We run unmanned patrols for single customers: depots, solar farms, estates. Each site needs an outdoor docking station that houses, launches, receives and charges one quadcopter with nobody present. We build each station to order, usually for a spot beside an entrance, so it should look like good site furniture and show from the front whether the drone is home. The public can reach it, so it must not trap a hand. One technician services it.

Our light-metal workshop has no budget for moulds or press tools, and two fitters do all assembly.

The drone is given. It weighs up to 3 kg and is 170 mm tall. Its four tapered feet are 378 mm apart at the front and 318 mm at the rear, with 184 mm between the pairs. A 194 mm rotor turns above each foot. Charge rings sit low on the rear feet.

| Subject | Target or limit |
|---|---|
| Volume | 60 a year |
| Build cost | at most €8,000 |
| Width, in every position | 1,450 mm |
| Depth; height when shut | 1,150 mm; 700 mm |
| Mass with drone | 95 kg, carried by four people |
| Landing error | 120 mm each way, 10° of heading |
| Alarm to ready for take-off | 60 s, also after rain |
| Duty | 30 ten-minute flights a day, 70 Wh each |
| Supply | 230 V, 500 W |
| Power cut | keep watch for 2 h, then secure the drone |
| Weather | IP55; −10 to 35 °C; working in 12 m/s wind |
| Ground | paved slab, uneven by 5 mm; M10 anchors |
| People | emergency stop to EN ISO 13850; at most 150 N on a trapped hand |

**Design reasoning**

## What the landing asks for

The feet and rotors set the plan. With 10° of heading error, a front rotor reaches 202 + 97 = 299 mm from the drone's middle. Adding the 120 mm landing error, the opening must be clear to 419 mm each side. Fore and aft, a foot reaches 130 mm, so whatever gathers the drone must start beyond 250 mm.

The other load cases are a 3 kg drone on the deck, and wind at 12 m/s on the open roof: 0.5 × 1.2 × 12² × 1.3 = 112 Pa.

## Roof, deck and gathering

| Choice | Option | Result |
|---|---|---|
| Roof | two halves that slide apart | 2 × 1,082 = 2,164 mm wide when open; over the limit |
| | two plain leaves | stand about 1.09 m high beside the landing; 16 N m of wind on each hinge |
| | **four leaves, folding in pairs** | about 0.8 m high, 1,296 mm wide; about 10 N m of wind |
| Landing | fixed deck in the box | rotors work in a pit about 440 mm deep |
| | **deck that rises 350 mm** | rotors at 608 mm, just above the 602 mm roof line |
| Gathering | four funnels | each needs a 240 mm mouth, but the feet are 184 mm apart |
| | **two pairs of closing bars** | take any position within reach, and can carry the contacts |
| Lift | scissor | folded to 60 mm with 600 mm arms, it needs ten times the rated load: 3,000 N |
| | **four screws, one belt** | 300 N rated, level by construction, self-locking |

Folding costs two more seams to seal and guard, and we accept that. Charging through contacts takes about 20 minutes a flight, so 30 flights fill some 15 hours. A battery changer isn't needed, and its gripper and spare batteries would eat into the €8,000.

## A roof that folds from its outer edge

A flat folding pair locks if pushed from its free edge, so the drive sits at the eave. A 15 mm stainless shaft carries three swan-neck arms, which swing the outer leaf round the side cap through 97°. The inner leaf hangs on the fold, and its free edge runs on acetal rollers in front and rear channels. Open, the leaves' noses stand 433 mm from the middle.

The leaves are 1.5 mm aluminium. Steel of that gauge would weigh 2.9 times as much, on the hinge as well as on the four carriers. Each half weighs about 4 kg.

The shaft is driven at one end. At 5 N m it winds up about 0.3°, or 1.5 mm at the far fold; the leaf and its bonded 20 mm tube resist that.

## Rain on leaves that tilt

The inner leaves tilt up to 57° toward the middle. A drip strip under each nose leads water into a gutter on the leaf, then into channels under the tracks, and out between the inner and outer walls. After rain the first 20° take 20 s, so that the leaves drain.

Foam closes the 5 mm seams, squeezed by 29%. The roof isn't heated. If a driver feels about 10 mm of snow in the first 3°, the roof shuts again.

## Fingers

Near shut the linkage is a toggle, so limiting motor torque protects nobody. Pressure-sensitive edges line the seams, end rims and eaves, and trip at 25 N. They stop both roof drives by wire. The last 20° of closing run at 2°/s, after a 3 s warning.

Before release the lift needs such edges too, to stop it wherever the deck or its bars can trap a hand on the way up or down, and the force there must be tested. Their places, their room under the open leaves and their leads on the moving deck have to be worked out. A second stop button sits in front, below the right pane, as whoever is caught there can't reach the one at the rear. Either button cuts the power to all drives. Worms and screws then hold still, so a quick way to free a caught hand must be found too.

## Drives: need against supply

| Axis | Need | Provided |
|---|---|---|
| Roof half | lifting: 20 N × 0.14 m + 20 N × 0.13 m ≈ 5 N m; wind: 27 N × 0.14 m + 25 N × 0.26 m ≈ 10 N m | 20 N m rated; 1.9 N m motor × 60 × 0.4 worm efficiency ≈ 45 N m at standstill |
| Lift | deck, bars and drone, about 17 kg: 170 N | 300 N rated; 300 × 4 / (2π × 0.36) = 0.53 N m from a 1.9 N m motor |
| Each bar pair | sliding 3 kg at friction 0.6: 18 N; on the fore-and-aft pair also the contacts: 2 × 12 N | 50 N, which takes 50 × 9.55 = 0.48 N m from a 0.8 N m motor |

The Tr16 × 4 screws have a lead angle of 5.2° against a friction angle near 9°, so the deck stays up without a brake. The worms hold the roof. Roof shafts run in 6902 bearings; at the 35 N m peak their 13.95 mm ends see 66 MPa in torsion, before the keyway, whose notch is still to be calculated. Four 15 mm miniature rails guide the deck.

Opposite bars are clamped to opposite belt runs, so they always close on the middle. The rear bar carries two bronze contacts, each pressing with 6 N.

## Keeping wet air from the electrics

A bulkhead behind the deck closes off an equipment bay. Filtered air enters the bay, then passes a 200 W heater to the drone. A sealed duct takes chamber air straight out. A printed hood covers the lift motor and the notch for its belt.

The 500 W, 24 V supply feeds charger and heater by turns. A backup battery feeds drives and controls, but neither charger nor heater.

One energy chain brings leads to the deck, and two small ones reach the rear bar. Each roof lead has its own grommet in the bay's lid. The front stop button's lead runs along the floor tray, under the deck, to a grommet in the bulkhead; a foam ring seals the button's hole in the inner wall.

## Made almost without tools of its own

Sixty sets a year can't repay moulds, so nearly every shape comes from sheet, stock sections or a printer.

| Pieces | Material | Process, and what it asks |
|---|---|---|
| Leaves, caps, skins, walls, floor tray, top beams | aluminium 5052-H32, 1 to 3 mm | laser, brake, powder; inside radius of one thickness |
| Frame, deck beams | aluminium 6063-T6 slot profile, 30 and 20 mm | sawn; square ends, tapped or counterbored |
| Swan necks, ribs | aluminium 6061-T6, 10 mm | laser-cut, then reamed or tapped; flat outlines |
| Bearing blocks | aluminium 6061-T6 | sawn bar; seats bored |
| Shafts | stainless 303 | bright bar, ground |
| Bar faces, rollers | acetal | sawn, laser-cut or turned |
| Duct, hood | ASA | printed; no steep overhangs |
| Panes | polycarbonate, 3 mm | routed |
| Plinth | veneered plywood, 15 mm | routed; bevelled edges |
| Seals | closed-cell EPDM foam | cut from sheet or strip; only the drip strip is extruded, through a simple die |

Motors, reducers, screws, guides, belts, drivers, supply and safety relays are bought.

## Assembly and service

1. Bolt the base; add feet, floor tray and plinth.
2. Fit the lift screws, motor and belt, then the posts with their rails.
3. Stand the wired bulkhead in sealant; add walls and tracks, and plug in the front stop button.
4. Lower in the deck, built on a bench.
5. Roll in the inner leaves, fit shafts and outer leaves, and join the folds.
6. Close the sides, caps and rear panel; test interlocks and edges.

Unscrewed, the rear panel hangs on two shoulder screws, and its leads let it come 0.5 m away. Roof and lift can be wound by hand. For a new lift belt, the deck is propped and each screw wound up 25 mm; the roof stays on. Whether one technician manages this alone is to be tried.

## Check against the brief

| Target | Verdict |
|---|---|
| 60 a year | met in method: no dedicated moulds or press tools; not shown for two fitters, whose hours must be timed on the first station |
| €8,000 | not costed; served by stock profile, one lift motor for four screws, and printed parts; parts and hours must be priced before release |
| Width | met: 1,296 mm over the anchor brackets, and no more with the roof open |
| Depth, height | met: 1,029 mm over the two stop buttons; 602 mm |
| 95 kg | met by estimate, to be weighed: the parts may come to about 84 kg with drone; slings pass under it with the plinth's side boards off |
| Landing error | met: 134 mm sideways and 133 mm fore and aft, at 10° |
| 60 s | met: 3 + 20 + 77/9 + 350/20 = 49 s after rain, with the bars parting meanwhile |
| 30 flights | to be tested: 30 × (10 + 20) min = 15 h leaves time in the day, but a battery that is too hot or too cold must wait |
| 230 V, 500 W | met in normal running: (230 / 0.9 + 40) / 0.9 = 330 W while charging; with the backup battery refilling as well, to be tested |
| Power cut | met with a full battery at mild temperatures: (154 − 45) Wh / 40 W = 2.7 h, then it shuts; in frost to be tested, and the battery needs a way to stay above 0 °C, below which it mustn't be recharged |
| IP55 | to be tested; the moving roof seams are the risk |
| −10 to 35 °C | missed at −10 °C by estimate: the heater may give only 200 / (4.4 m² × 5) = 9 K, and less as the duct carries warm air out. That leaves −1 °C at best, too cold to charge a lithium battery that has cooled down. Before release the chamber needs a heater of about 330 W, for 330 / (4.4 × 5) = 15 K, which in frost warms the chamber's own air again instead of fresh air. How that air gets back to the heater, and what shuts off the fresh air, has to be worked out. That and the rest are to be tested; with no cooler, hot batteries wait, for which the day leaves (24 − 15) h / 30 = 18 min a flight; if they need longer, a cooler must be added |
| Wind | met by calculation: 15 N m against 20 |
| Ground | met: bracket slots allow 6 mm of lift |
| Drone seen from the front | met for someone standing, who looks down through the panes; from low down, the sill at 255 mm hides nearly all of it |
| People | stop buttons fitted in front and at the rear, but only 186 and 420 mm above the ground, where EN ISO 13850 advises 0.6 to 1.7 m: they must move up, perhaps onto a post, and their conformity is then to be checked; force at the roof to be tested; met by calculation at the closing bars, whose motor gives 0.8 N m / 9.55 mm = 84 N at its rated current; missed at the lift, which has no safety edge: its side bars rise to within 10 mm of the open leaves' gutters, with a peak thrust of 700 N |

After the unguarded lift, the low stop buttons and the weak heater, snow is the plainest weakness: about 10 mm keeps the drone at home. The buyer is still to be asked whether that will do or the roof needs heating. The model still has the 200 W heater and the low stop buttons, and still lacks the lift's safety edges, a quick way to free a caught hand, and the means to keep the backup battery above 0 °C and to warm the chamber's own air again in frost.

design.py (build123d, millimetres) builds the pieces and their assembly, and ends with product, the parts list, where each made piece names the folder of its shop programs. Its other words: bodies: what moves as one, the first standing still; joins: how the copies of a body hold; joints: a tree, each at 0 in the pose drawn; stops: copies that meet at the end of a range; loops: pins that close a linkage; couples: gears, screws, belts and cables; cables: drawn only; order: each copy with the way it comes from, and how far; show: about six seconds of the product at work; bends: pressed aside as the other moves; carries: the load of its use; yearly: how many are made in a year; spec: the ratings, loads, sizes and flows of such a product; drives: what moves each axis; tools: tool points with their payload. Part 1 of 5:

FILE: design.py
"""Drone a weatherproof box with a folding roof, a lifting deck and four centring bars, for one quadcopter."""

import math
from contextlib import contextmanager

from build123d import *


# Shell
HALF_W, HALF_D = 600, 490
SHELL_Z, ROOF_Z = 130, 602
SKIN, THIN, LINING, TRAY_T = 2, 1.5, 1.2, 1  # the sheet gauges; every bend has an inside radius of one thickness
SEAM, EAVE_SEAM = 5, 4  # between two leaves, and between leaf and cap: each has room for a safety edge
UNDER_Z = ROOF_Z - THIN  # the leaves' underside
FOLD_X, EAVE_X = 293, 541  # seam between the leaves, outer edge of the roof
LEAF_HALF, LIP_SIDE, LIP_END, LIPLESS = 486.5, 12, 18, 40
CAP_X, CAP_Z, CAP_SLOPE, CAP_LIP = EAVE_X + EAVE_SEAM, 600, 21, 7.5  # the leaf's safety edge swings over the cap with 1.6 to spare
CAP_GAP = 1  # between the cap's outer lip and the side skin, for a seal
CAP_SCREW_X, CAP_SCREW_Y = 570, (-460, -88, 460)
SOUNDER_STUDS = [(580, 43), (573, 35)]  # flush in the left cap: outward, and toward the front
LEDGE, LEDGE_HALF = (18, 10), 484  # the angle on the cap's inner lip: it drains the eave's seam between the inner and outer walls
EAVE_SEAL, EAVE_SQUEEZE = (5, 6), 1.6  # the foam on the ledge's inner edge: width and height
LEDGE_Z = UNDER_Z + EAVE_SQUEEZE - EAVE_SEAL[1]
HEADER_Z, NOTCH_Z = 599, 586
WINDOW, WINDOW_R = [(566, 241), (533, 538), (288, 564)], 3  # the surround's opening, from the sill upward; the radius in its upper corners
GLASS = [(12, 255), (544, 255), (515, 533), (12, 533)]  # what the dark frame leaves open, one side
PANE = [(7, 245), (553, 245), (522, 542), (7, 542)]
PANE_T, TAPE_T = 3, 1
WALL_GAP, GASKET_T, GASKET_SINK = 8, 11, 1.9  # between inner and outer walls; the foam there, and its squeeze on the frame's side
FRAME_CREST = [(WINDOW[-1][0], 566), (100, 573)]  # the window frame rises under the header as far as the leaves' lips let it
CORNER_SEAL_X, CORNER_SEAL_Z = 593.5, (152, 574)
LOWER_X, LOWER_Z = WINDOW[0][0] / 2, (132, 240)
LOWER_BUSHES = [(x, z) for x in (-220, 220) for z in (158, 214)]
SURROUND_BUSHES = [(583, 205), (583, 350), (583, 500), (518, 556)]
MULLION_W, MULLION_Z, MULLION_SCREW_Z = 24, (241, WINDOW[-1][1]), (270, 400, 520)
CROSS_BAR_Z, CROSS_BAR = 336, (12, 20)
PLINTH_T, PLINTH_Z, PLINTH_REBATE, PLINTH_BEVEL = 15, (5, 124), 4, 1.5
PLINTH_SCREW_Z, PLINTH_SCREW_X, PLINTH_SCREW_Y = 106, (-480, -160, 160, 480), (-330, 0, 330)

# Frame
SECTIONS = {  # slot profiles: the slot's mouth, lip, inner width, straight depth and full depth, the core hole, corner voids, a head's seat
    30: dict(mouth=8, lip=2, room=17, wall=5.2, depth=9.5, core=5, void=3.5, thread=6, nut=6.5, seat=11),
    20: dict(mouth=6, lip=1.8, room=11, wall=3.5, depth=6.1, core=4.2, void=0, thread=5, nut=4.6, seat=9),
}
POST_X, FRAME_Y, LIFT_POST_Y = 553, 478, 293
POST_Y = (15 - FRAME_Y, LIFT_POST_Y, FRAME_Y - 15)
FLOOR_Z, BEAM_Z, BEAM_T = 54, 481, 3
BASE_Z = FLOOR_Z - TRAY_T - 15
CROSS_RAIL_Y, TRAY_X, TRAY_RIM_Z = 415, 572, (168, 136)  # the rims at the sides and at the ends; the walls lap over them
FOOT_PLATE_T, FOOT_SCREWS, FOOT_AT = 12, [(0, 0), (0, 45), (-45, 0)], (-34, 34)
ANCHOR_X, ANCHOR_Y = 630, (-220, 220)  # four M10 ground anchors, 30 outside the walls, where a hammer drill stands upright
ANCHOR_BRACKET, ANCHOR_SLOT = (36, 52, 3), (-2, 6)  # width, height, thickness; how far levelling may lower or raise the base rail
DRAINS = [(side * x, y) for side in (1, -1) for x, y in ((POST_X + FOOT_AT[0], FOOT_AT[1] - CROSS_RAIL_Y), (480, 280))]  # all in the chamber
DRAINS += [(0, -45)]  # the tray sags between its rails, and this is its lowest point
WALL_X = 597  # inside of the side skins
WALL_Y = FRAME_Y + SKIN  # outside of the window frame and the rear frame
WALL_Z = (PLINTH_Z[1] + 0.5, 566)
WALL_SCREW_Z = (160, 212, 460)
SIDE_RAIL_X, SIDE_RAIL_Z = WALL_X - 10, (165, 242)
BEAM_LIP = 28
LINER_T, LINER_Z = 10, {"Upper liner": (SIDE_RAIL_Z[1] + 10, BEAM_Z - BEAM_T - BEAM_LIP), "Lower liner": (SIDE_RAIL_Z[0] + 10, SIDE_RAIL_Z[1] - 10)}
SIDE_SCREW_Y, SIDE_SCREW_Z = (-420, -140, 140, 420), 461
DOOR_SCREWS = [(x, z) for x in (100, 300, 500) for z in (138, 482)] + [(541, 255), (541, 373)]
DOOR_OPENING = (525, 152, 464)
HANGING_AT = (400, 483)  # unscrewed, the rear panel hangs behind the heads of two shoulder screws
FAN_X, FAN_Z, FAN_PITCH = 300, 229, 71.5
STOP_AT, ANTENNA_AT = (460, 420), (-460, 420)
FRONT_STOP_AT, STOP_LEAD_Z = (110, 186), 120  # the front stop button, where no belt hook of the deck passes; its lead's grommet in the bulkhead
INLET_X, INLET_Z = (454, 360), 86  # mains, Ethernet

# Roof
PIVOT_X, PIVOT_Z, ROOF_RANGE = 556, 541, 97
KNUCKLE_Z, KNUCKLE_R = 578, 10
ROLLER_X, ROLLER_Z, ROLLER_D, ROLLER_W = 9.5, 556, 15.5, 11.8
RIB_T, RIB_DEPTH, RIB_Y, RIB_SETBACK = 10, 16, 441, 9
RIB_STEP = RIB_T + 1  # from an outer rib to its inner rib, across the bush's flange
NECK_R, NECK_W, SPOKE_ANGLE, HUB_R = 69, 14, 225, 15
SHAFT_D, SHAFT_HALF, HUB_PIN = 14.95, 449, 5
SPAR, INNER_SPAR_X, OUTER_SPAR_X = (20, 1.5), 33, FOLD_X + 27  # square tubes under the leaves: size and wall, and their places
CLEAT, CLEAT_X, CLEAT_DROP = (20, 15, 2, 24), (350, 455), 9  # angles that hold an outer leaf on its swan necks: legs, wall, length
# A seam's safety edge lies where the closing seam is narrowest, and its weather seal beside it: the shut roof touches no safety edge.
EDGE_T, EDGE_CLEAR = 1.5, 2  # the safety edges on a leaf's nose and eave; what those in the shut seams leave free
NOSE_EDGE_Z, FOLD_EDGE_Z, EAVE_EDGE_W = (597, 601), (589.5, 594.5), 9
BEAD, BEAD_H = 3, 9  # along the end lips: how far the safety edge stands ahead of the lip, and its height
MIDDLE_SEAL, FOLD_SEAL, SEAL_END = (3.5, 592, 596), (7, 595.5, 601.5), 4  # thickness, lower and upper edge; the width of their turned-down ends
DRIP_TIP = (6.5, 576)  # the lowest line of an inner leaf's nose at every tilt; it lies inside the gutter
GUTTER_X, GUTTER_Z = 1.5, (565, 578, 589.5)  # the leaf gutter's front; its underside, and the tops of its front and back walls
GUTTER_T, GUTTER_HALF = 1, RIB_Y + RIB_STEP + RIB_T / 2
END_GUTTER, END_GUTTER_Z, END_GUTTER_HALF, GUTTER_PLUG_T = (27, 12, 1), 533, 575, 8  # channels under the tracks
WEEP_D, WEEP_X, WALL_DRAIN_X = 8, 561, 582  # they drain between the inner and outer walls, whose bottom seals end short of the corners
BEARING_Y, BEARING_BLOCK = (-345, -22, 345), (-21, 23, 28, 16)  # block: inboard, outboard and top from the shaft; thickness
BEARING_SCREW_X = (-12, 14)
ROOF_SWITCHES = [((-10, -31), (0, 0, 1)), ((3, 21), (-1, 0, 0))]  # shut, open: screw from the shaft, and the way it points
REDUCER_Y, WORM_RATIO, WORM_DROP, WINDING_HOLE = 404, 60, 30, 12
DRIVE_END_D, DRIVE_END_Y = 13.95, REDUCER_Y - 32  # the reducer's hollow shaft is 14 x 63
REDUCER_FEET = [(x, y) for x in (-27, 27) for y in (-22, 22)]  # size 30 worm reducer
KEY, KEY_FLOOR = (5, 40), 4  # DIN 6885 A 5 x 5 x 40
ROOF_STOP, ROOF_STOP_X = (7, 15), 487  # a hexagon spacer on each end stud of a track: the roller meets it before a swan neck meets the eave's ledge
TRACK, TRACK_HALF, TRACK_STUD_X = (20, 2), 500, (-ROOF_STOP_X, -240, 0, 240, ROOF_STOP_X)
ROLLERS = [(ROLLER_X, ROLLER_Z), (FOLD_X - 20, ROLLER_Z + (TRACK[0] + ROLLER_D) / 2)]  # one runs in the track; the other lands on it, and bears the shut roof

# Lift
DECK_Y, DECK_Z, LIFT_RANGE = (POST_Y[0] + LIFT_POST_Y) / 2, 160, 350
SCREW_X, SCREW_V, LEAD = 545, 312, 4  # four Tr16 x 4 screws; V is measured from the deck's centre along y
SCREW_BLOCK, BLOCK_SCREW_V = (36, 54, 16), 19
SCREW_SLOT, SCREW_HEX = 18, 8  # a top beam's open slots let the thread through; the hexagon on a screw's top winds it by hand
PULLEY_Z, LIFT_BELT_Z = FLOOR_Z + SCREW_BLOCK[2], FLOOR_Z + 23
LIFT_PULLEY_R, LIFT_BELT_T, BELT_W = 15.35, 1.7, 9  # HTD 5M, 20 teeth
BRACKET_Z, BRACKET_X, BRACKET = 112, (506, 569), (60, 45, 6)
BRACKET_NOTCH, NOTCH_R = (-16, -6), 6
CARRIAGE_Z, NUT_SCREW_V, FLAG_X = 86, 17, 532.5
GUARD, GUARD_SLIT, GUARD_SLANT = (15, 30, 1), 5, 7  # the ducts round the belt: width, height, wall; the slit that takes it in; the angle of the rear runs
GUARD_L = {"Side": 2 * SCREW_V - SCREW_BLOCK[1] - 2, "Front": 2 * SCREW_X - SCREW_BLOCK[0] - 2, "Rear": 472}
LIFT_RAIL_Z, LIFT_RAIL_L = 270, 420
LIFT_RAIL_SCREWS = (-160, -40, 80, 200)
GUIDES = {  # miniature rails: rail width, height, hole pitch; carriage width, length, top, holes across and along, their depth
    15: dict(w=15, h=10, pitch=40, wide=32, long=42, top=16, holes=(25, 20), deep=4),
    12: dict(w=12, h=8, pitch=25, wide=27, long=45, top=13, holes=(20, 20), deep=3.5),
}
LIFT_MOTOR_Y, MOTOR_PLATE_Z, MOTOR_PLATE_T, TAKE_UP = 367, 93, 6, 8
MOTOR_POST_X, MOTOR_POST_Y = 33, (322, CROSS_RAIL_Y)
NEMA23, NEMA17 = 47.14, 31

# Deck and centring bars
DECK_HALF = (490, 352)
END_BEAM_V, SIDE_BEAM_X, END_BEAM_Z = 342, 515, DECK_Z - THIN - 10
SIDE_BEAM_Z, BEAM_SPACER = BRACKET_Z + 10, 6.5
DECK_RIB_X, DECK_SCREW_V = (-170, 170), 322
PARK_X, PARK_Y, RANGE_X, RANGE_Y = 427, 247, 250, 220  # the carriages at rest, and their travel
PULLEY_X, PULLEY_Y = PARK_X + 43, PARK_Y + 43
RAIL_X, RAIL_Y, BUFFER_GAP = 900, 540, 31  # a rubber stop stands that far from each parked carriage's middle
RAIL_SCREWS_X, RAIL_SCREWS_Y = (-400, -250, -100, 100, 250, 400), (-200, -75, 75, 200)
BAR_OFFSET, X_BAR = 38, (20, 8)  # the x bars are flat, to pass under the open roof's gutters
X_PAD, X_PAD_REACH, X_PAD_SCREWS = (24, 3), 18, (-300, -150, 0, 150, 300)  # an acetal strip on each x bar, and its edge from the bar's middle
FACING, FACING_SEAT, FACING_SCREW_X = (952, 16, 12), (8.5, 8.5), (70, 285, 370, 455)  # the y bars' acetal faces, and the seats of their sunk screws
X_BAR_HALF, Y_BAR_HALF = END_BEAM_V + 10, SIDE_BEAM_X + 10
RISER, RISER_H = (30, 27), {"x": 18.5, "y": 33.5}
CARRIAGE_TOP = 10 + THIN + GUIDES[12]["top"]  # above the beam's centre
HANGER_DROP, HANGER_T, HANGER_SCREW = 32, 6, 12
BELT_OUT, BAR_PULLEY_R, BAR_BELT_T = 1.5, 9.17, 1.3  # HTD 3M, 20 teeth
CLAMP, CLAMP_SCREWS, BELT_TOOTH = (36, 22, 4), (20, 15), (3, 2, 1.2)  # HTD 3M grooves: pitch, width, depth
CROSS_SHAFT_D, SHAFT_FLAT = 7.95, (16.5, 3.5)  # the flat's length, and its height over the axis
CONTACT_X, POCKET_X, POCKET, LEAD_GROOVE = 159, (104, 252), (12, 6), 4  # each contact lies in a pocket of the rear bar's face
LEAF, LEAF_CROWN, LEAF_PROUD, LEAF_RAMP = (11, 0.5), 16, 3.8, 15  # width and thickness
LEAF_SCREW_X, TERMINAL_X = (209, 221), 235
GRIP = {"x bars": 249.5, "y bars": 164.5}  # here the y bars hold the drone's legs, and each leaf is bent by 3.4 mm and presses with 6 N
CHAIN_X, CHAIN, CHAIN_R, CHAIN_AT = DECK_HALF[0] + 6, 10, 25, 195  # the charge leads' energy chains, and their fixed ends from the deck's centre
PILLAR_H, TROUGH_AT, TROUGH_HALF = 15, 115, 120

BULKHEAD_Y, BULKHEAD_TOP, BULKHEAD_SCREW_Z = LIFT_POST_Y + 15, 471, (130, 290, 450)
BAY_BACK = BULKHEAD_Y + LINING
BULKHEAD_FOOT, BELT_NOTCH = 12, (62, 104)  # its flange on the floor; the half width and the top of the notch for the lift's belt
HOOD, HOOD_WALL, HOOD_SEAL, HOOD_GAP = (65, 441, 202), 1.6, (8, 4), 2.7  # over the lift's motor: inside half width, back and top; its foam, and what is left of it
HOOD_SCREWS, HOOD_LEAD_Y = [(side * 77, z) for side in (1, -1) for z in (100, 190)], 420
SIDE_SEAL_Y, SIDE_SEAL_T, SIDE_SEAL_SINK = BULKHEAD_Y - 2, 10, 2.5  # the foam from the bulkhead's edge to the side skin, and how far it presses into the liners
LID_HALF, LID_FALL, LID_GAP, EAVES_X = 522, 1, 2, 512  # the bay's lid falls to the front; its seal at the rear frame; the top beams' edge over it
BAY_RAIL_Z, BAY_RAIL_SCREW_X = 171, (-420, 0, 420)
CORNER_BLOCK, CORNER_BLOCK_X = (30, 20, 30), 445
CORNER_BRACKET, CORNER_BRACKET_X, BRACKET_STUDS = (20, 25, 3, 30), 487, [(16, -8), (16, 8)]  # legs, wall, length; its studs' height and place along it
CAMERA_SCREW_X, CAMERA_LEAD_Z = 48, 226
LOOP_X, LOOP_Y, LOOP_Z, LOOP_END_Z, LOOP_PILLAR_X = 50, 279, 345, 317, 10  # the deck cable's energy chain: its legs, its grommet, its fixed end
RISER_LEAD_Y, RISER_LEADS = 412, {  # each lead has a grommet of its own in the lid: its place and its diameter
    "right roof": (370, 7), "right shut": (330, 3), "right open": (315, 3), "right edges": (300, 3),
    "left roof": (-370, 7), "left shut": (-330, 3), "left open": (-315, 3), "left edges": (-300, 3), "sounder": (-285, 3), "lift up": (-345, 3),
}
GROMMETS = {10: ("Grommet", 20.5), 7: ("Motor lead grommet", 14), 4: ("Camera lead grommet", 9), 3: ("Switch lead grommet", 9)}  # by lead: piece and hole
VENT_Z, HEATER_X, HEATER_L = 270, -150, 70  # filtered air goes from the bay through the heater to the drone, and leaves the chamber by the duct
DUCT_BORE, DUCT_WALL, DUCT_Z, DUCT_SEAL_T = 76, 1.6, (8, 95, 151.8), 3  # its flange, the end of its slant, its mouth; the foam between that and the left fan
EARTH_AT = {"Bulkhead": (250, 150), "Floor tray": (400, 350), "Rear panel": (400, 320)}
UNITS = {  # on the bulkhead: width, height, depth; each copy's x and z; the sockets
    "Stepper driver": ((34, 118, 75), [(-490 + 56 * k, 390) for k in range(5)], ["supply", "motor", "signal"]),
    "Mission computer": ((130, 104, 42), [(170, 400)], ["supply", "Ethernet", "antenna", "camera", "link"]),
    "Power supply": ((230, 147, 41), [(400, 281)], ["mains", "earth", "output"]),
    "Drone charger": ((120, 94, 36), [(150, 255)], ["supply", "enable", "output"]),
    "Backup battery": ((151, 118, 65), [(-420, 266)], ["supply", "output", "status"]),
    "Deck distributor": ((110, 60, 24), [(LOOP_X - 40, 435)], ["deck", "charge", "switches", "x motor", "y motor"]),
}
DIN_AT, DIN_SCREW_X = (380, 410), 130
DIN_MODULES = {  # place, width, depth
    "Edge relay": (-111, 22, 85), "Fuse terminals": (-80, 38, 55), "Load fuses": (-48, 24, 55), "Driver fuses": (-16, 38, 55),
    "Safety relay": (26, 45, 85), "Circuit breaker": (67, 36, 72), "Mains terminals": (102, 30, 50),
}
BOARD, BOARD_AT, BOARD_STAND = (150, 100, 1.6), (-150, 400), 10
BOARD_HOLES = [(x, y) for x in (-70, 0, 70) for y in (-45, 45)]
AXES = ("left roof", "right roof", "lift", "x bars", "y bars")  # in the order of their drivers
SWITCHES = ("left shut", "left open", "right shut", "right open", "lift down", "lift up")
BOARD_PLUGS = {
    **{axis: (x, 42) for axis, x in zip(AXES, (53, 34, 15, -15, -34))},
    **{switch: (x, -42) for switch, x in zip(SWITCHES, (57, 43, 29, 15, -13, -26))},
    "link": (-53, 42), "deck switches": (-41, -42), "relay": (-56, -42), "supply": (-66, 18), "heater": (-66, -2), "edges": (-66, -24),
    "left fan": (66, 24), "right fan": (66, 8), "charger": (66, -8), "sounder": (66, -24), "backup": (48, 29),
}

# Drone
DRONE_LEGS = [(189, -92, 30), (159, 92, -30)]  # x and y of the right legs, and the angle of their blades
BLADE_R, BLADE_Z = 97, 98

PRESS = 0.018  # a bearing's interference in its seat, N7
CLEAR = {3: 3.4, 4: 4.5, 5: 5.5, 6: 6.6}
PITCH = {3: 0.5, 4: 0.7, 5: 0.8, 6: 1, 12: 1.75}
CLINCH, CLINCH_SHANK = {4: (5.4, 7.9, 2), 5: (6.4, 8.7, 2), 6: (8.7, 11, 4)}, 0.9  # hole, body, height
INSERT = (5, 4, 6)  # hole, thread, length
EX, EY, EZ = Vector(1, 0, 0), Vector(0, 1, 0), Vector(0, 0, 1)
ON_BASE = (Align.CENTER, Align.CENTER, Align.MIN)
HOLE_TABLE = []  # the holes of the piece that is being built, as its drawing lists them


# ---------------------------------------------------------------- features


def place(point, z=EZ, x=None):
    """A frame at point with its z axis, and if it matters its x axis, as given."""
    z = Vector(z)
    return Location(Plane(origin=point, x_dir=x if x is not None else EY if abs(z.X) > 0.99 else EX - z * z.X, z_dir=z))


def polar(r, angle, x=0, y=0):
    return (x + r * math.cos(math.radians(angle)), y + r * math.sin(math.radians(angle)))


def both_sides(points):
    return [(side * p[0], *p[1:]) for side in (1, -1) for p in points]


def square(pitch, other=None):
    return [(a * pitch / 2, b * (other or pitch) / 2) for a in (-1, 1) for b in (-1, 1)]


def block(x, y, z, mode=Mode.ADD):
    """A box between two limits on each axis."""
    with Locations((sum(x) / 2, sum(y) / 2, sum(z) / 2)):
        Box(abs(x[1] - x[0]), abs(y[1] - y[0]), abs(z[1] - z[0]), mode=mode)


def rod(points, way, d, length, mode=Mode.ADD):
    with Locations(*[place(p, way) for p in points]):
        Cylinder(d / 2, length, align=ON_BASE, mode=mode)


def turned(profile):
    """A profile of (radius, z) revolved about z."""
    with BuildSketch(Plane.XZ) as section:
        Polygon(*profile, align=None)
    revolve(section.sketch, Axis.Z)


def holes(points, way, d, depth, kind="plain", sink=0):
    """Holes into the piece from points along way. kind: plain, reamed, tapped, seat (flat floor) or pilot (drill's point)."""
    points, way = [Vector(p) for p in points], Vector(way)
    HOLE_TABLE.extend(dict(at=p, way=way, d=d, depth=depth, kind=kind, sink=sink) for p in points)
    rod(points, way, d, depth, Mode.SUBTRACT)
    if sink:
        with Locations(*[place(p, way) for p in points]):
            Cone(sink / 2, d / 2, (sink - d) / 2, align=ON_BASE, mode=Mode.SUBTRACT)
    if kind == "pilot":
        with Locations(*[place(p + way * depth, way) for p in points]):
            Cone(d / 2, 0, 0.3 * d, align=ON_BASE, mode=Mode.SUBTRACT)


def blind_threads(points, way, m, depth):
    """Tapped holes whose core hole goes two pitches further."""
    holes(points, way, m - PITCH[m], depth + 2 * PITCH[m], "pilot")
    holes(points, way, m, depth, "tapped")


def flange(a, b, out, toward, t, leg, angle=90, wider=(0, 0), r=None):
    """Bends a leg from the edge a-b. The edge lies on the face that looks toward the bend; out leaves the sheet in its plane."""
    a, b, out, toward, r = Vector(a), Vector(b), Vector(out), Vector(toward), r or t
    along = (b - a).normalized()
    plane = Plane(origin=a, x_dir=out, z_dir=out.cross(toward))
    inside, outside = [[polar(radius, k * angle / 2 - 90, 0, r) for k in range(3)] for radius in (r, r + t)]
    with BuildSketch(plane) as knee:
        with BuildLine():
            ThreePointArc(*inside)
            ThreePointArc(*outside)
            Line(inside[0], outside[0])
            Line(inside[2], outside[2])
        make_face()
    extrude(knee.sketch, (b - a).length, dir=along)
    with BuildSketch(Plane(origin=a - along * wider[0], x_dir=out, z_dir=plane.z_dir)) as strip:
        Polygon(inside[2], outside[2], polar(leg, angle, *outside[2]), polar(leg, angle, *inside[2]), align=None)
    extrude(strip.sketch, (b - a).length + sum(wider), dir=along)


def mirrored(part):
    """The other hand of a piece, mirrored in y."""
    for hole in HOLE_TABLE:
        hole["at"], hole["way"] = [Vector(v.X, -v.Y, v.Z) for v in (hole["at"], hole["way"])]
    with BuildPart() as other:
        add(mirror(part, Plane.XZ, mode=Mode.PRIVATE))
    return other.part


def slot_outline(size, beyond=0):
    """One slot of a profile, on its +x side."""
    s, half = SECTIONS[size], size / 2
    side = [(half + beyond, s["mouth"] / 2), (half - s["lip"], s["mouth"] / 2), (half - s["lip"], s["room"] / 2), (half - s["wall"], s["room"] / 2), (half - s["depth"], s["room"] / 2 - s["depth"] + s["wall"])]
    return side + [(x, -y) for x, y in side[::-1]]


def slot_section(size):
    s = SECTIONS[size]
    with BuildSketch() as section:
        RectangleRounded(size, size, 1.5)
        with PolarLocations(0, 4):
            Polygon(*slot_outline(size, 1), align=None, mode=Mode.SUBTRACT)
        Circle(s["core"] / 2, mode=Mode.SUBTRACT)
        if s["void"]:
            with Locations(*square((size + s["room"]) / 2)):
                Rectangle(s["void"], s["void"], mode=Mode.SUBTRACT)
    return section.sketch


def profile(size, length, tapped=False, through_x=(), through_y=()):
    """A length of slot profile along z. Cross holes enter from +x or +y, and a screw's head sinks in to the solid core."""
    s = SECTIONS[size]
    with BuildPart() as member:
        extrude(slot_section(size), length / 2, both=True)
        for end in (1, -1) if tapped else ():
            holes([(0, 0, end * length / 2)], -end * EZ, s["thread"], 17, "tapped")
        for way, spots in ((EX, through_x), (EY, through_y)):
            if spots:
                holes([way * size / 2 + EZ * z for z in spots], -way, s["seat"], s["depth"], "seat")
                holes([way * size / 2 + EZ * z for z in spots], -way, CLEAR[s["thread"]], size)
    return member.part


def strip(w, h, length):
    with BuildPart() as piece:
        Box(w, h, length)
    return piece.part


def tube(w, h, wall, length):
    with BuildPart() as piece:
        with BuildSketch():
            Rectangle(w, h)
            Rectangle(w - 2 * wall, h - 2 * wall, mode=Mode.SUBTRACT)
        extrude(amount=length / 2, both=True)
    return piece.part


def angle_bar(w, h, wall, length):
    """A length of angle along z, its corner on the axis."""
    with BuildSketch() as section:
        Polygon((0, 0), (w, 0), (w, wall), (wall, wall), (wall, h), (0, h), align=None)
    extrude(section.sketch, length / 2, both=True)


def belt(wheels, t):
    """A closed belt round wheels (x, y, r), anticlockwise; r is negative where the belt's back runs on the wheel."""
    with BuildSketch() as band:
        for grow, mode in ((t, Mode.ADD), (0, Mode.SUBTRACT)):
            rims = [(x, y, r + grow if r > 0 else r - t + grow) for x, y, r in wheels]
            ways = [math.degrees(math.atan2(b[1] - a[1], b[0] - a[0]) - math.asin((b[2] - a[2]) / math.dist(a[:2], b[:2]))) - 90 for a, b in zip(rims, rims[1:] + rims[:1])]
            with BuildLine() as path:
                for k, (x, y, r) in enumerate(rims):
                    wrap = (ways[k] - ways[k - 1]) % 360 - (360 if r < 0 else 0)
                    ThreePointArc(*[polar(r, ways[k - 1] + wrap * f, x, y) for f in (0, 0.5, 1)])
                    nx, ny, nr = rims[(k + 1) % len(rims)]
                    Line(polar(r, ways[k], x, y), polar(nr, ways[k], nx, ny))
            make_face(path.edges(), mode=mode)
    with BuildPart() as loop:
        extrude(band.sketch, BELT_W / 2, both=True)
    return loop.part


# ---------------------------------------------------------------- frame


def make_base_rail():
    return profile(30, 2 * FRAME_Y, through_x=(-CROSS_RAIL_Y, CROSS_RAIL_Y), through_y=(*POST_Y, -LIFT_POST_Y))


def make_cross_rail():
    return profile(30, 2 * POST_X - 30, tapped=True)


def make_post():
    return profile(30, BEAM_Z - FLOOR_Z, tapped=True)


def make_front_post():
    return profile(30, BEAM_Z - FLOOR_Z, tapped=True, through_x=[CROSS_BAR_Z - (BEAM_Z + FLOOR_Z) / 2])


def make_side_rail():
    return profile(20, 2 * FRAME_Y, tapped=True)


def make_bay_rail():
    return profile(20, 2 * SCREW_X - 40)


def make_cross_bar():
    half = POST_X - 15
    with BuildPart() as bar:
        Box(*CROSS_BAR, 2 * half)
        for end in (1, -1):
            blind_threads([(0, 0, end * half)], -end * EZ, 6, 17)
    return bar.part


def make_foot_plate():
    with BuildPart() as plate:
        with BuildSketch() as outline:
            Polygon((13, -13), (13, 58), (-38, 58), (-58, 38), (-58, -13), align=None)
            fillet(outline.vertices(), 5)
        extrude(amount=FOOT_PLATE_T)
        holes(FOOT_SCREWS, EZ, CLEAR[6], FOOT_PLATE_T)
        holes([FOOT_AT], EZ, 12, FOOT_PLATE_T, "tapped")
    return plate.part


def make_anchor_bracket():  # from a base rail's outer slot, out under the plinth
    (wide, high, t), face = ANCHOR_BRACKET, POST_X + 15
    with BuildPart() as bracket:
        block((face + 2 * t, ANCHOR_X + wide / 2), (-wide / 2, wide / 2), (0, t))
        fillet(bracket.edges().filter_by(Axis.Z).group_by(Axis.X)[-1], 10)
        flange((face + 2 * t, -wide / 2, t), (face + 2 * t, wide / 2, t), -EX, EZ, t, high - 2 * t)
        with BuildSketch(Plane.YZ.offset(face)):
            with Locations((0, BASE_Z + sum(ANCHOR_SLOT) / 2)):
                SlotCenterToCenter(ANCHOR_SLOT[1] - ANCHOR_SLOT[0], CLEAR[6], rotation=90)
        extrude(amount=t, mode=Mode.SUBTRACT)
        holes([(ANCHOR_X, 0)], EZ, 12, t)  # M10 through-bolt anchor
    return bracket.part


def make_floor_tray():
    t = TRAY_T
    x, y, (side_rim, end_rim) = TRAY_X - 2 * t, FRAME_Y - 2 * t, [z - FLOOR_Z - t for z in TRAY_RIM_Z]
    with BuildPart() as tray:
        block((-x, x), (-y, y), (-t, 0))
        for side in (1, -1):
            flange((side * x, -y, 0), (side * x, y, 0), side * EX, EZ, t, side_rim)
            flange((17 - POST_X, side * y, 0), (POST_X - 17, side * y, 0), side * EY, EZ, t, end_rim)
            holes([(side * TRAY_X, v, PLINTH_SCREW_Z - FLOOR_Z) for v in PLINTH_SCREW_Y], -side * EX, CLINCH[4][0], t)
            holes([(u, side * FRAME_Y, PLINTH_SCREW_Z - FLOOR_Z) for u in PLINTH_SCREW_X], -side * EY, 4, t)
        holes(both_sides([(POST_X, v) for v in POST_Y] + [(MOTOR_POST_X, MOTOR_POST_Y[1])]), -EZ, CLEAR[6], t)
        holes(both_sides([(MOTOR_POST_X, MOTOR_POST_Y[0])]), -EZ, CLINCH[6][0], t)
        holes(both_sides([(POST_X, DECK_Y + end * SCREW_V + k * BLOCK_SCREW_V) for end in (1, -1) for k in (1, -1)]), -EZ, CLEAR[5], t)
        holes(DRAINS, -EZ, 11, t)
        holes([EARTH_AT["Floor tray"]], -EZ, 4, t, "drilled")
        holes([(u, FRAME_Y, INLET_Z - FLOOR_Z) for u in INLET_X], -EY, 20.5, t)  # M20 glands
    return tray.part


def make_top_beam_right():
    edge, bend, bay = POST_X - 18, WALL_X - 2 * BEAM_T, BULKHEAD_Y - 4
    with BuildPart() as beam:
        with BuildSketch():
            Polygon((edge, -FRAME_Y), (bend, -FRAME_Y), (bend, FRAME_Y), (EAVES_X, FRAME_Y), (EAVES_X, bay), (edge, bay), align=None)
            with Locations(*[(SCREW_X - SCREW_SLOT / 2, DECK_Y + end * SCREW_V) for end in (1, -1)]):
                SlotCenterToCenter(SCREW_SLOT, SCREW_SLOT, mode=Mode.SUBTRACT)
        extrude(amount=BEAM_T)
        flange((bend, -FRAME_Y, 0), (bend, FRAME_Y, 0), EX, -EZ, BEAM_T, BEAM_LIP)
        holes([(POST_X, y) for y in POST_Y], EZ, CLEAR[6], BEAM_T)
        holes([(PIVOT_X + x, y) for x in BEARING_SCREW_X for y in (*BEARING_Y, -BEARING_Y[1])], EZ, CLEAR[6], BEAM_T)
        holes([(PIVOT_X + x, REDUCER_Y + y) for x, y in REDUCER_FEET], EZ, CLEAR[6], BEAM_T)
        holes([(POST_X, DECK_Y + end * SCREW_V + k * BLOCK_SCREW_V) for end in (1, -1) for k in (1, -1)], EZ, CLINCH[5][0], BEAM_T)
        holes([(WALL_X, y, SIDE_SCREW_Z - BEAM_Z) for y in SIDE_SCREW_Y], -EX, CLINCH[4][0], BEAM_T)
    return beam.part


def make_top_beam_left():
    return mirrored(make_top_beam_right())


# ---------------------------------------------------------------- plinth: boards lie with their inside face up


def plinth_board(half, screws, rebated=False, inlets=()):
    low, high = PLINTH_Z
    with BuildPart() as board:
        block((-half, half), (low, high), (-PLINTH_T, 0))
        chamfer(board.edges().group_by(Axis.Z)[0], PLINTH_BEVEL)
        for end in (1, -1) if rebated else ():
            block((end * FRAME_Y, end * half), (low, high), (-PLINTH_REBATE, 0), Mode.SUBTRACT)
        if rebated:  # the side boards come off from outside, to level the dock, set its anchor brackets or pass slings under it
            holes([(x, PLINTH_SCREW_Z) for x in screws], -EZ, CLEAR[4], PLINTH_T, "drilled")
            holes([(x, BASE_Z) for x in ANCHOR_Y], -EZ, 20, PLINTH_REBATE, "seat")  # room for the brackets' screw heads
        else:
            holes([(x, PLINTH_SCREW_Z) for x in screws], -EZ, 2.5, 12.5, "pilot")
        if inlets:
            holes([(x, INLET_Z) for x in inlets], -EZ, 36, PLINTH_T)
    return board.part


def make_plinth_front():
    return plinth_board(TRAY_X + PLINTH_REBATE, PLINTH_SCREW_X)


def make_plinth_rear():
    return plinth_board(TRAY_X + PLINTH_REBATE, PLINTH_SCREW_X, inlets=INLET_X)


def make_plinth_side():
    return plinth_board(FRAME_Y + PLINTH_T, PLINTH_SCREW_Y, rebated=True)


# ---------------------------------------------------------------- walls: drawn in x and height, the outside toward +z


def under_cap(x, depth):
    """The height of a line that lies depth under the cap's sloping top."""
    return CAP_Z - (x - CAP_X) * math.tan(math.radians(CAP_SLOPE)) - depth / math.cos(math.radians(CAP_SLOPE))


def wall_top(t):
    """The right half of an end wall's upper edge, from its side bend to the notch for the inner leaves."""
    x, step = HALF_W - 2 * t, CAP_X - THIN
    return [(x, under_cap(x, CAP_LIP + 0.8)), (step, under_cap(step, CAP_LIP + 0.8)), (step, HEADER_Z), (FOLD_X + 1, HEADER_Z), (FOLD_X + 1, NOTCH_Z)]


def end_wall(t, opening):
    """A wall's face with its two side returns; its inside face lies on z = 0."""
    right = [*opening[::-1], (HALF_W - 2 * t, SHELL_Z), *wall_top(t)]
    with BuildSketch() as outline:
        Polygon(*right, *[(-x, y) for x, y in right[::-1]], align=None)
    extrude(outline.sketch, t, dir=EZ)
    for side in (1, -1):
        x = side * (HALF_W - 2 * t)
        flange((x, SHELL_Z, 0), (x, under_cap(HALF_W, CAP_LIP + 1.3), 0), side * EX, -EZ, t, 7.5 - t)


def make_front_surround():
    with BuildPart() as surround:
        end_wall(SKIN, [(WINDOW[0][0], SHELL_Z), *WINDOW])
        fillet(surround.edges().filter_by(Axis.Z).filter_by(lambda edge: math.dist((abs(edge.center().X), edge.center().Y), WINDOW[1]) < 0.1), WINDOW_R)
    return surround.part


def make_rear_panel():
    t = LINING
    with BuildPart() as panel:
        end_wall(t, [])
        holes(both_sides(DOOR_SCREWS), EZ, CLEAR[4], t)
        holes(both_sides([HANGING_AT]), EZ, 10.5, t)
        holes(both_sides([(FAN_X + x, FAN_Z + y) for x, y in square(FAN_PITCH)]), EZ, CLEAR[4], t)  # 80 mm fans
        holes(both_sides([(FAN_X, FAN_Z)]), EZ, DUCT_BORE, t)
        holes([(-STOP_AT[0], STOP_AT[1])], EZ, 22.3, t)  # 22 mm control station
        holes([(-ANTENNA_AT[0], ANTENNA_AT[1])], EZ, 20.5, t)
        holes([(-EARTH_AT["Rear panel"][0], EARTH_AT["Rear panel"][1])], EZ, 4, t, "drilled")
    return panel.part


def make_lower_panel():
    half, low, high = LOWER_X - 1, LOWER_Z[0] + 2 * SKIN, LOWER_Z[1] - 2 * SKIN
    with BuildPart() as panel:
        block((-half, half), (low, high), (0, SKIN))
        flange((-half, low, 0), (half, low, 0), -EY, -EZ, SKIN, 5.5)
        flange((-half, high, 0), (half, high, 0), EY, -EZ, SKIN, 5.5)
    return panel.part


def make_stop_panel():  # the right lower panel, with the front stop button
    plain = make_lower_panel()
    with BuildPart() as panel:
        add(plain)
        holes([(FRONT_STOP_AT[0] - LOWER_X, FRONT_STOP_AT[1])], EZ, 22.3, SKIN)  # 22 mm control station
    return panel.part


def inner_wall():
    """What the window frame and the rear frame share: the plate, and holes for posts, side rails, track and gutter."""
    block((0.5 - WALL_X, WALL_X - 0.5), WALL_Z, (0, SKIN))
    holes(both_sides([(POST_X, z) for z in WALL_SCREW_Z]), EZ, CLEAR[6], SKIN)
    holes(both_sides([(SIDE_RAIL_X, z) for z in SIDE_RAIL_Z]), EZ, CLEAR[5], SKIN)
    holes([(x, ROLLER_Z) for x in TRACK_STUD_X], EZ, 4, SKIN, "drilled")
    holes(both_sides([(WEEP_X, END_GUTTER_Z + END_GUTTER[2] + WEEP_D / 2)]), EZ, WEEP_D, SKIN)


def make_window_frame():
    with BuildPart() as frame:
        inner_wall()
        with BuildSketch():
            Polygon(*FRAME_CREST, *[(-x, z) for x, z in FRAME_CREST[::-1]], align=None)
        extrude(amount=SKIN)
        with BuildSketch():
            for side in (1, -1):
                Polygon(*[(side * x, z) for x, z in GLASS][::side], align=None)
        extrude(amount=SKIN, mode=Mode.SUBTRACT)
        holes(both_sides(SURROUND_BUSHES + [(LOWER_X + x, z) for x, z in LOWER_BUSHES]), EZ, CLEAR[4], SKIN)
        holes([(0, z) for z in MULLION_SCREW_Z], EZ, CLEAR[3], SKIN)
        holes([FRONT_STOP_AT], EZ, 26, SKIN)
    return frame.part


def door_opening(grow=0):
    half, low, high = DOOR_OPENING
    with BuildSketch() as opening:
        with Locations((0, (low + high) / 2)):
            RectangleRounded(2 * (half + grow), high - low + 2 * grow, 10 + grow)
    return opening.sketch


def make_rear_frame():
    with BuildPart() as frame:
        inner_wall()
        extrude(door_opening(), SKIN, mode=Mode.SUBTRACT)
        holes(both_sides(DOOR_SCREWS), EZ, 7.1, SKIN, "drilled")
        holes(both_sides([HANGING_AT]), EZ, CLINCH[5][0], SKIN)
    return frame.part


def make_door_gasket():  # its sill runs on toward the side skins, and two lobes seal the hanging screws
    sill = DOOR_OPENING[1]
    with BuildPart() as gasket:
        extrude(door_opening(10), GASKET_T)
        block((-WALL_DRAIN_X, WALL_DRAIN_X), (sill - 10, sill - 1), (0, GASKET_T))
        rod(both_sides([HANGING_AT]), EZ, 26, GASKET_T)
        holes(both_sides([HANGING_AT]), EZ, 12, GASKET_T)
        extrude(door_opening(1), GASKET_T, mode=Mode.SUBTRACT)
    return gasket.part


def make_stop_seal():  # a ring round the front stop button's nut, squeezed between panel and window frame
    with BuildPart() as seal:
        rod([(0, 0)], EZ, 48, GASKET_T)
        holes([(0, 0)], EZ, 34, GASKET_T)
    return seal.part


def make_surround_tape():  # sticks on both faces: it seals the window, and ties the slim header to the frame
    (sill, sill_z), (corner, corner_z), (crown, crown_z) = WINDOW
    inner = [(sill + 1, SHELL_Z), (sill + 1, sill_z), (corner, corner_z + 6), (crown, crown_z - 4), (MULLION_W / 2, crown_z - 4), (MULLION_W / 2, crown_z)]
    outer = [*FRAME_CREST[::-1], (corner + 7, corner_z + 11), (sill + 9, sill_z), (sill + 9, SHELL_Z + 9), (WALL_DRAIN_X, SHELL_Z + 9), (WALL_DRAIN_X, SHELL_Z)]
    with BuildPart() as tape:
        with BuildSketch():
            Polygon(*outer, *inner, *[(-x, y) for x, y in (outer + inner)[::-1]], align=None)
        extrude(amount=WALL_GAP, dir=EZ)
    return tape.part


def make_corner_seal():  # a cord behind the joint between side skin and end wall
    with BuildPart() as cord:
        rod([(0, 0, CORNER_SEAL_Z[0])], EZ, GASKET_T, CORNER_SEAL_Z[1] - CORNER_SEAL_Z[0])
    return cord.part


def make_pane():
    with BuildPart() as pane:
        with BuildSketch() as outline:
            Polygon(*PANE, align=None)
            fillet(outline.vertices(), 3)
        extrude(amount=PANE_T / 2, both=True)
    return pane.part


def make_glazing_tape():
    with BuildPart() as tape:
        with BuildSketch():
            Polygon(*PANE, align=None)
            Polygon(*GLASS, align=None, mode=Mode.SUBTRACT)
        extrude(amount=TAPE_T / 2, both=True)
    return tape.part


def make_mullion():
    with BuildPart() as mullion:
        block((-MULLION_W / 2, MULLION_W / 2), MULLION_Z, (WALL_GAP - 3, WALL_GAP))
        block((-4, 4), MULLION_Z, (0, WALL_GAP))
        blind_threads([(0, z) for z in MULLION_SCREW_Z], EZ, 3, 4.8)
    return mullion.part


def make_wiper():  # the leaves' end lips rub on it; it rises to the skin where the outer leaves have no lip
    end, rise = EAVE_X, EAVE_X - LIPLESS - 4
    right = [(end, HEADER_Z - 8), (end, ROOF_Z - 0.5), (rise, ROOF_Z - 0.5), (rise, HEADER_Z), (FOLD_X + 1, HEADER_Z), (FOLD_X + 1, NOTCH_Z)]
    lower = [(FOLD_X + 9, NOTCH_Z - 8), (FOLD_X + 9, HEADER_Z - 8)]
    with BuildPart() as wiper:
        with BuildSketch():
            Polygon(*lower, *right, *[(-x, y) for x, y in (lower + right)[::-1]], align=None)
        extrude(amount=2, dir=-EZ)
    return wiper.part


def make_end_gutter():  # along x, open toward +z, the wall toward +y
    w, h, wall = END_GUTTER
    with BuildPart() as gutter:
        block((-END_GUTTER_HALF, END_GUTTER_HALF), (-w / 2, w / 2), (0, h))
        block((-END_GUTTER_HALF, END_GUTTER_HALF), (wall - w / 2, w / 2 - wall), (wall, h), Mode.SUBTRACT)
        holes(both_sides([(WEEP_X, w / 2, wall + WEEP_D / 2 + 0.2)]), -EY, WEEP_D, wall)
    return gutter.part


def make_gutter_plug():
    w, h, wall = END_GUTTER
    return strip(w - 2 * wall, h - wall, GUTTER_PLUG_T)


# ---------------------------------------------------------------- sides and caps, right hand


def on_cap(x, y, depth=0):
    """The point depth under the cap's top, measured square to it from the point above x, y."""
    return Vector(x, y, under_cap(x, 0)) - CAP_UP * depth


CAP_UP, CAP_DOWNHILL = EZ.rotate(Axis.Y, CAP_SLOPE), EX.rotate(Axis.Y, CAP_SLOPE)
SETBACK_OUT, SETBACK_IN = [2 * THIN * math.tan(math.radians(90 + k * CAP_SLOPE) / 2) for k in (-1, 1)]


def make_side_skin_right():
    top, low = under_cap(WALL_X + THIN, THIN) - SETBACK_OUT, SHELL_Z + 2 * THIN
    with BuildPart() as skin:
        block((WALL_X, WALL_X + THIN), (-WALL_Y, WALL_Y), (low, top))
        flange((WALL_X, -FRAME_Y + 1, low), (WALL_X, FRAME_Y - 1, low), -EZ, -EX, THIN, WALL_X - THIN - TRAY_X)
        for y in CAP_SCREW_Y:  # tabs for the cap's screws
            flange((WALL_X, y - 15, top), (WALL_X, y + 15, top), EZ, -EX, THIN, 35.5, 90 - CAP_SLOPE)
        holes([on_cap(CAP_SCREW_X, y, THIN) for y in CAP_SCREW_Y], -CAP_UP, CLINCH[4][0], THIN)
        holes([(WALL_X, y, z) for y in SIDE_SCREW_Y for z in (SIDE_RAIL_Z[0], SIDE_SCREW_Z)], EX, CLEAR[4], THIN)
        holes([(WALL_X, REDUCER_Y, PIVOT_Z - WORM_DROP)], EX, WINDING_HOLE, THIN)  # a 4 mm key reaches the worm through it
    return skin.part


def make_side_skin_left():
    return mirrored(make_side_skin_right())


def make_cap_right():
    end = HALF_D - 2 * THIN
    inner, outer = [[on_cap(x, y, THIN) + CAP_DOWNHILL * back for y in (-end, end)] for x, back in ((CAP_X, SETBACK_IN), (HALF_W + CAP_GAP, -SETBACK_OUT))]
    with BuildPart() as cap:
        with BuildSketch(Plane(origin=(inner[0] + outer[1]) / 2, x_dir=CAP_DOWNHILL, z_dir=CAP_UP)):
            Rectangle((outer[0] - inner[0]).length, 2 * end)
        extrude(amount=THIN)
        flange(*inner, -CAP_DOWNHILL, -CAP_UP, THIN, 8.5, 90 + CAP_SLOPE)
        flange(*outer, CAP_DOWNHILL, -CAP_UP, THIN, 6, 90 - CAP_SLOPE)
        for k, way in enumerate((-EY, EY)):
            flange(inner[k], outer[k], way, -CAP_UP, THIN, CAP_LIP - 2 * THIN)
        holes([on_cap(CAP_SCREW_X, y) for y in CAP_SCREW_Y], -CAP_UP, CLEAR[4], THIN)
    return cap.part


def make_cap_left():
    plain = mirrored(make_cap_right())
    with BuildPart() as cap:
        add(plain)
        holes([on_cap(*spot) for spot in SOUNDER_STUDS], -CAP_UP, 3, THIN, "drilled")
    return cap.part


def make_upper_liner():
    return strip(LINER_Z["Upper liner"][1] - LINER_Z["Upper liner"][0], 2 * FRAME_Y - 4, LINER_T)


def make_lower_liner():
    return strip(LINER_Z["Lower liner"][1] - LINER_Z["Lower liner"][0], 2 * FRAME_Y - 4, LINER_T)


def make_eave_ledge():
    (wide, high), bend = LEDGE, CAP_X - 2 * THIN
    with BuildPart() as ledge:
        block((CAP_X - wide, bend), (-LEDGE_HALF, LEDGE_HALF), (LEDGE_Z - THIN, LEDGE_Z))
        flange((bend, -LEDGE_HALF, LEDGE_Z - THIN), (bend, LEDGE_HALF, LEDGE_Z - THIN), EX, -EZ, THIN, high - 2 * THIN)
    return ledge.part


def make_eave_seal():  # the outer leaf squeezes it by 27%, inside the ring of its safety edge
    return strip(EAVE_SEAL[0], 2 * (WALL_Y + 0.5), EAVE_SEAL[1])


def make_cap_side_seal():  # squeezed by a third
    return strip(5, 2 * LEAF_HALF, 1.5 * CAP_GAP)


def make_cap_end_seal():  # behind the joint between a cap's end lip and the end wall, and behind the cap's open corners
    inner, outer = CAP_X + THIN, WALL_X
    with BuildPart() as seal:
        with BuildSketch():
            Polygon(*[(x, under_cap(x, depth)) for x, depth in ((inner, 14), (outer - 9, 14), (outer - 9, 9), (outer, 5.5), (outer, THIN + 0.5), (inner + 1, THIN + 0.5), (inner, THIN + 1.5))], align=None)
        extrude(amount=THIN / 2, both=True)
    return seal.part


# ---------------------------------------------------------------- roof, right hand


def leaf(inner, outer, outer_lip):
    """A pan from x = inner to outer with its underside on z = 0. Without an outer lip, the end lips stop short and pass the cap."""
    t = THIN
    bend, end = 2 * t, LEAF_HALF - 2 * t
    x0, x1 = inner + bend, outer - bend * outer_lip
    with BuildPart() as pan:
        block((x0, x1), (-end, end), (0, t))
        flange((x0, -end, 0), (x0, end, 0), -EX, -EZ, t, LIP_SIDE - bend)
        if outer_lip:
            flange((x1, -end, 0), (x1, end, 0), EX, -EZ, t, LIP_SIDE - bend)
        for side in (1, -1):
            stop = x1 if outer_lip else x1 - LIPLESS
            flange((x0, side * end, 0), (stop, side * end, 0), side * EY, -EZ, t, LIP_END - bend, wider=(bend, bend * outer_lip))
            if not outer_lip:
                block((stop + t, x1), (side * end, side * LEAF_HALF), (0, t))
        if not outer_lip:
            fillet(pan.edges().filter_by(Axis.Z).group_by(Axis.X)[-1], 1)
    return pan.part


def make_inner_leaf():
    return leaf(SEAM / 2, FOLD_X - SEAM / 2, True)


def make_outer_leaf():
    return leaf(FOLD_X + SEAM / 2, EAVE_X, False)


def make_seam_seal():  # in the fold, above the safety edge, and turned down at both ends to meet the wipers; the outer leaf squeezes it by 29%
    (t, low, high), foot = FOLD_SEAL, NOTCH_Z - 1
    with BuildPart() as seal:
        with BuildSketch() as face:
            with Locations((0, (high + foot) / 2)):
                Rectangle(2 * LEAF_HALF, high - foot)
            fillet(face.vertices().group_by(Axis.Y)[-1], 2)
        extrude(amount=t)
        block((SEAL_END - LEAF_HALF, LEAF_HALF - SEAL_END), (foot, low), (0, t), Mode.SUBTRACT)
    return seal.part


def make_middle_seal():  # under the safety edge; the two inner leaves' seals squeeze each other by 29%
    t, low, high = MIDDLE_SEAL
    return strip(t, 2 * LEAF_HALF, high - low)

def make_middle_seal_end():  # drawn in x and height: it turns that seal down to the wiper, and its bevel passes over the window's tape
    (t, top, _), face = MIDDLE_SEAL, SEAM / 2
    with BuildPart() as pad:
        with BuildSketch():
            Polygon((face, top), (face - t, top), (face - t, ROOF_Z - LIP_SIDE), (face - 1, NOTCH_Z), (face, NOTCH_Z), align=None)
        extrude(amount=SEAL_END / 2, both=True)
    return pad.part


def drip_section():
    """It grips the lip, and carries the middle seal's face on down and back."""
    (t, top, _), (x, z), face, lip = MIDDLE_SEAL, DRIP_TIP, SEAM / 2, ROOF_Z - LIP_SIDE
    return [(face - t, top), (x, z), (x + 1.5, z + 1), (face + THIN + 2, top + 4), (face + THIN, top + 4), (face + THIN, lip), (face, lip), (face, top)]


def make_drip_strip():  # water that runs over the nose clings to it, and drops into the gutter
    with BuildPart() as drip:
        with BuildSketch():
            Polygon(*drip_section(), align=None)
        extrude(amount=GUTTER_HALF, both=True)
    return drip.part


def make_inner_spar():  # carries the free edge from one roller rib to the other
    return tube(SPAR[0], *SPAR, 2 * (RIB_Y + RIB_STEP) - RIB_T - 1)


def make_outer_spar():  # carries the fold in one length, and lies in the swan necks' notches
    return tube(SPAR[0], *SPAR, 2 * RIB_Y + RIB_T)


def make_leaf_cleat():
    with BuildPart() as cleat:
        angle_bar(*CLEAT)
        holes([(0, CLEAT_DROP, 0)], EX, CLEAR[4], CLEAT[2])
    return cleat.part


def make_leaf_gutter():  # square walls: at the full tilt of 57 degrees it still leads 45 mm2 of water to the end gutters
    (floor, front_top, back_top), t, half = GUTTER_Z, GUTTER_T, GUTTER_HALF
    front, back = GUTTER_X + 2 * t, INNER_SPAR_X - SPAR[0] / 2 - 2 * t
    with BuildPart() as gutter:
        block((front, back), (-half, half), (floor, floor + t))
        for x, out, top in ((front, -EX, front_top), (back, EX, back_top)):
            flange((x, -half, floor + t), (x, half, floor + t), out, EZ, t, top - floor - 2 * t)
    return gutter.part


def swan_neck(bore):
    """The outer leaf's rib, about its shaft."""
    top, knuckle, spar = UNDER_Z - PIVOT_Z, (FOLD_X - PIVOT_X, KNUCKLE_Z - PIVOT_Z), OUTER_SPAR_X - PIVOT_X
    with BuildPart() as arm:
        with BuildSketch() as outline:
            Circle(NECK_R + NECK_W)
            belly = [(spar - SPAR[0] / 2, top - SPAR[0] - NECK_W), (spar + SPAR[0], top - SPAR[0] - NECK_W), (spar + 4 * SPAR[0], top - RIB_DEPTH)]
            Polygon((0, top), (knuckle[0] + RIB_SETBACK, top), (knuckle[0], knuckle[1]), (knuckle[0], knuckle[1] - KNUCKLE_R), *belly, (0, top - RIB_DEPTH), align=None)
            with Locations((spar, top)):
                Rectangle(SPAR[0] + 0.6, 2 * SPAR[0], mode=Mode.SUBTRACT)
            Circle(NECK_R, mode=Mode.SUBTRACT)
            heel = polar(NECK_W / 2, SPOKE_ANGLE + 90)
            Polygon(heel, (0, top), (-300, top), (-300, 0), polar(200, SPOKE_ANGLE, *heel), align=None, mode=Mode.INTERSECT)
            with Locations(polar(NECK_R / 2 + 2, SPOKE_ANGLE)):
                Rectangle(NECK_R + 4, NECK_W, rotation=SPOKE_ANGLE)
            Circle(HUB_R)
            with Locations(knuckle):
                Circle(KNUCKLE_R)
            fillet(outline.vertices().filter_by(lambda v: abs(math.hypot(v.X, v.Y) - NECK_R) < 0.01), 2)
            fillet(outline.vertices().filter_by(lambda v: abs(math.hypot(v.X, v.Y) - NECK_R - NECK_W) < 0.01), 8)
        extrude(amount=RIB_T / 2, both=True)
        holes([(0, 0, RIB_T / 2)], -EZ, bore, RIB_T, "reamed", sink=bore + 0.8)
        holes([(*knuckle, RIB_T / 2)], -EZ, 10, RIB_T, "reamed", sink=10.6)
        holes([(x - PIVOT_X, top - CLEAT_DROP, RIB_T / 2) for x in CLEAT_X], -EZ, 4, RIB_T, "tapped")
        holes([(0, HUB_R, 0)], -EY, HUB_PIN, 2 * HUB_R, "reamed")
    return arm.part


def make_swan_neck():
    return swan_neck(15)


def make_drive_neck():  # the swan neck beside the reducer
    return swan_neck(14)


def inner_rib(roller):
    """The inner leaf's rib, about its knuckle; the end ribs reach under the gutter and carry two rollers, the middle one ends at the spar."""
    top, tip = UNDER_Z - KNUCKLE_Z, INNER_SPAR_X + (-1 if roller else 1) * SPAR[0] / 2 + 0.5 - FOLD_X
    axle, stop = [(x - FOLD_X, z - KNUCKLE_Z) for x, z in ROLLERS]
    foot = [(tip, axle[1] + 8), (axle[0], axle[1] + 8), (axle[0], axle[1] - 8), (tip + 8, axle[1] - 4), (tip + 40, top - RIB_DEPTH)] if roller else [(tip, top - RIB_DEPTH)]
    with BuildPart() as rib:
        with BuildSketch():
            Polygon((-RIB_SETBACK, top), (tip, top), *foot, (-50, top - RIB_DEPTH), (0, -KNUCKLE_R), (0, 0), align=None)
            Circle(KNUCKLE_R)
            if roller:
                with Locations(axle, stop):
                    Circle(8)
        extrude(amount=RIB_T / 2, both=True)
        holes([(0, 0, RIB_T / 2)], -EZ, 6, RIB_T, "tapped")
        if roller:
            holes([(*axle, RIB_T / 2), (*stop, RIB_T / 2)], -EZ, 5, RIB_T, "tapped")
    return rib.part


def make_roller_rib():
    return inner_rib(True)


def make_middle_rib():
    return inner_rib(False)
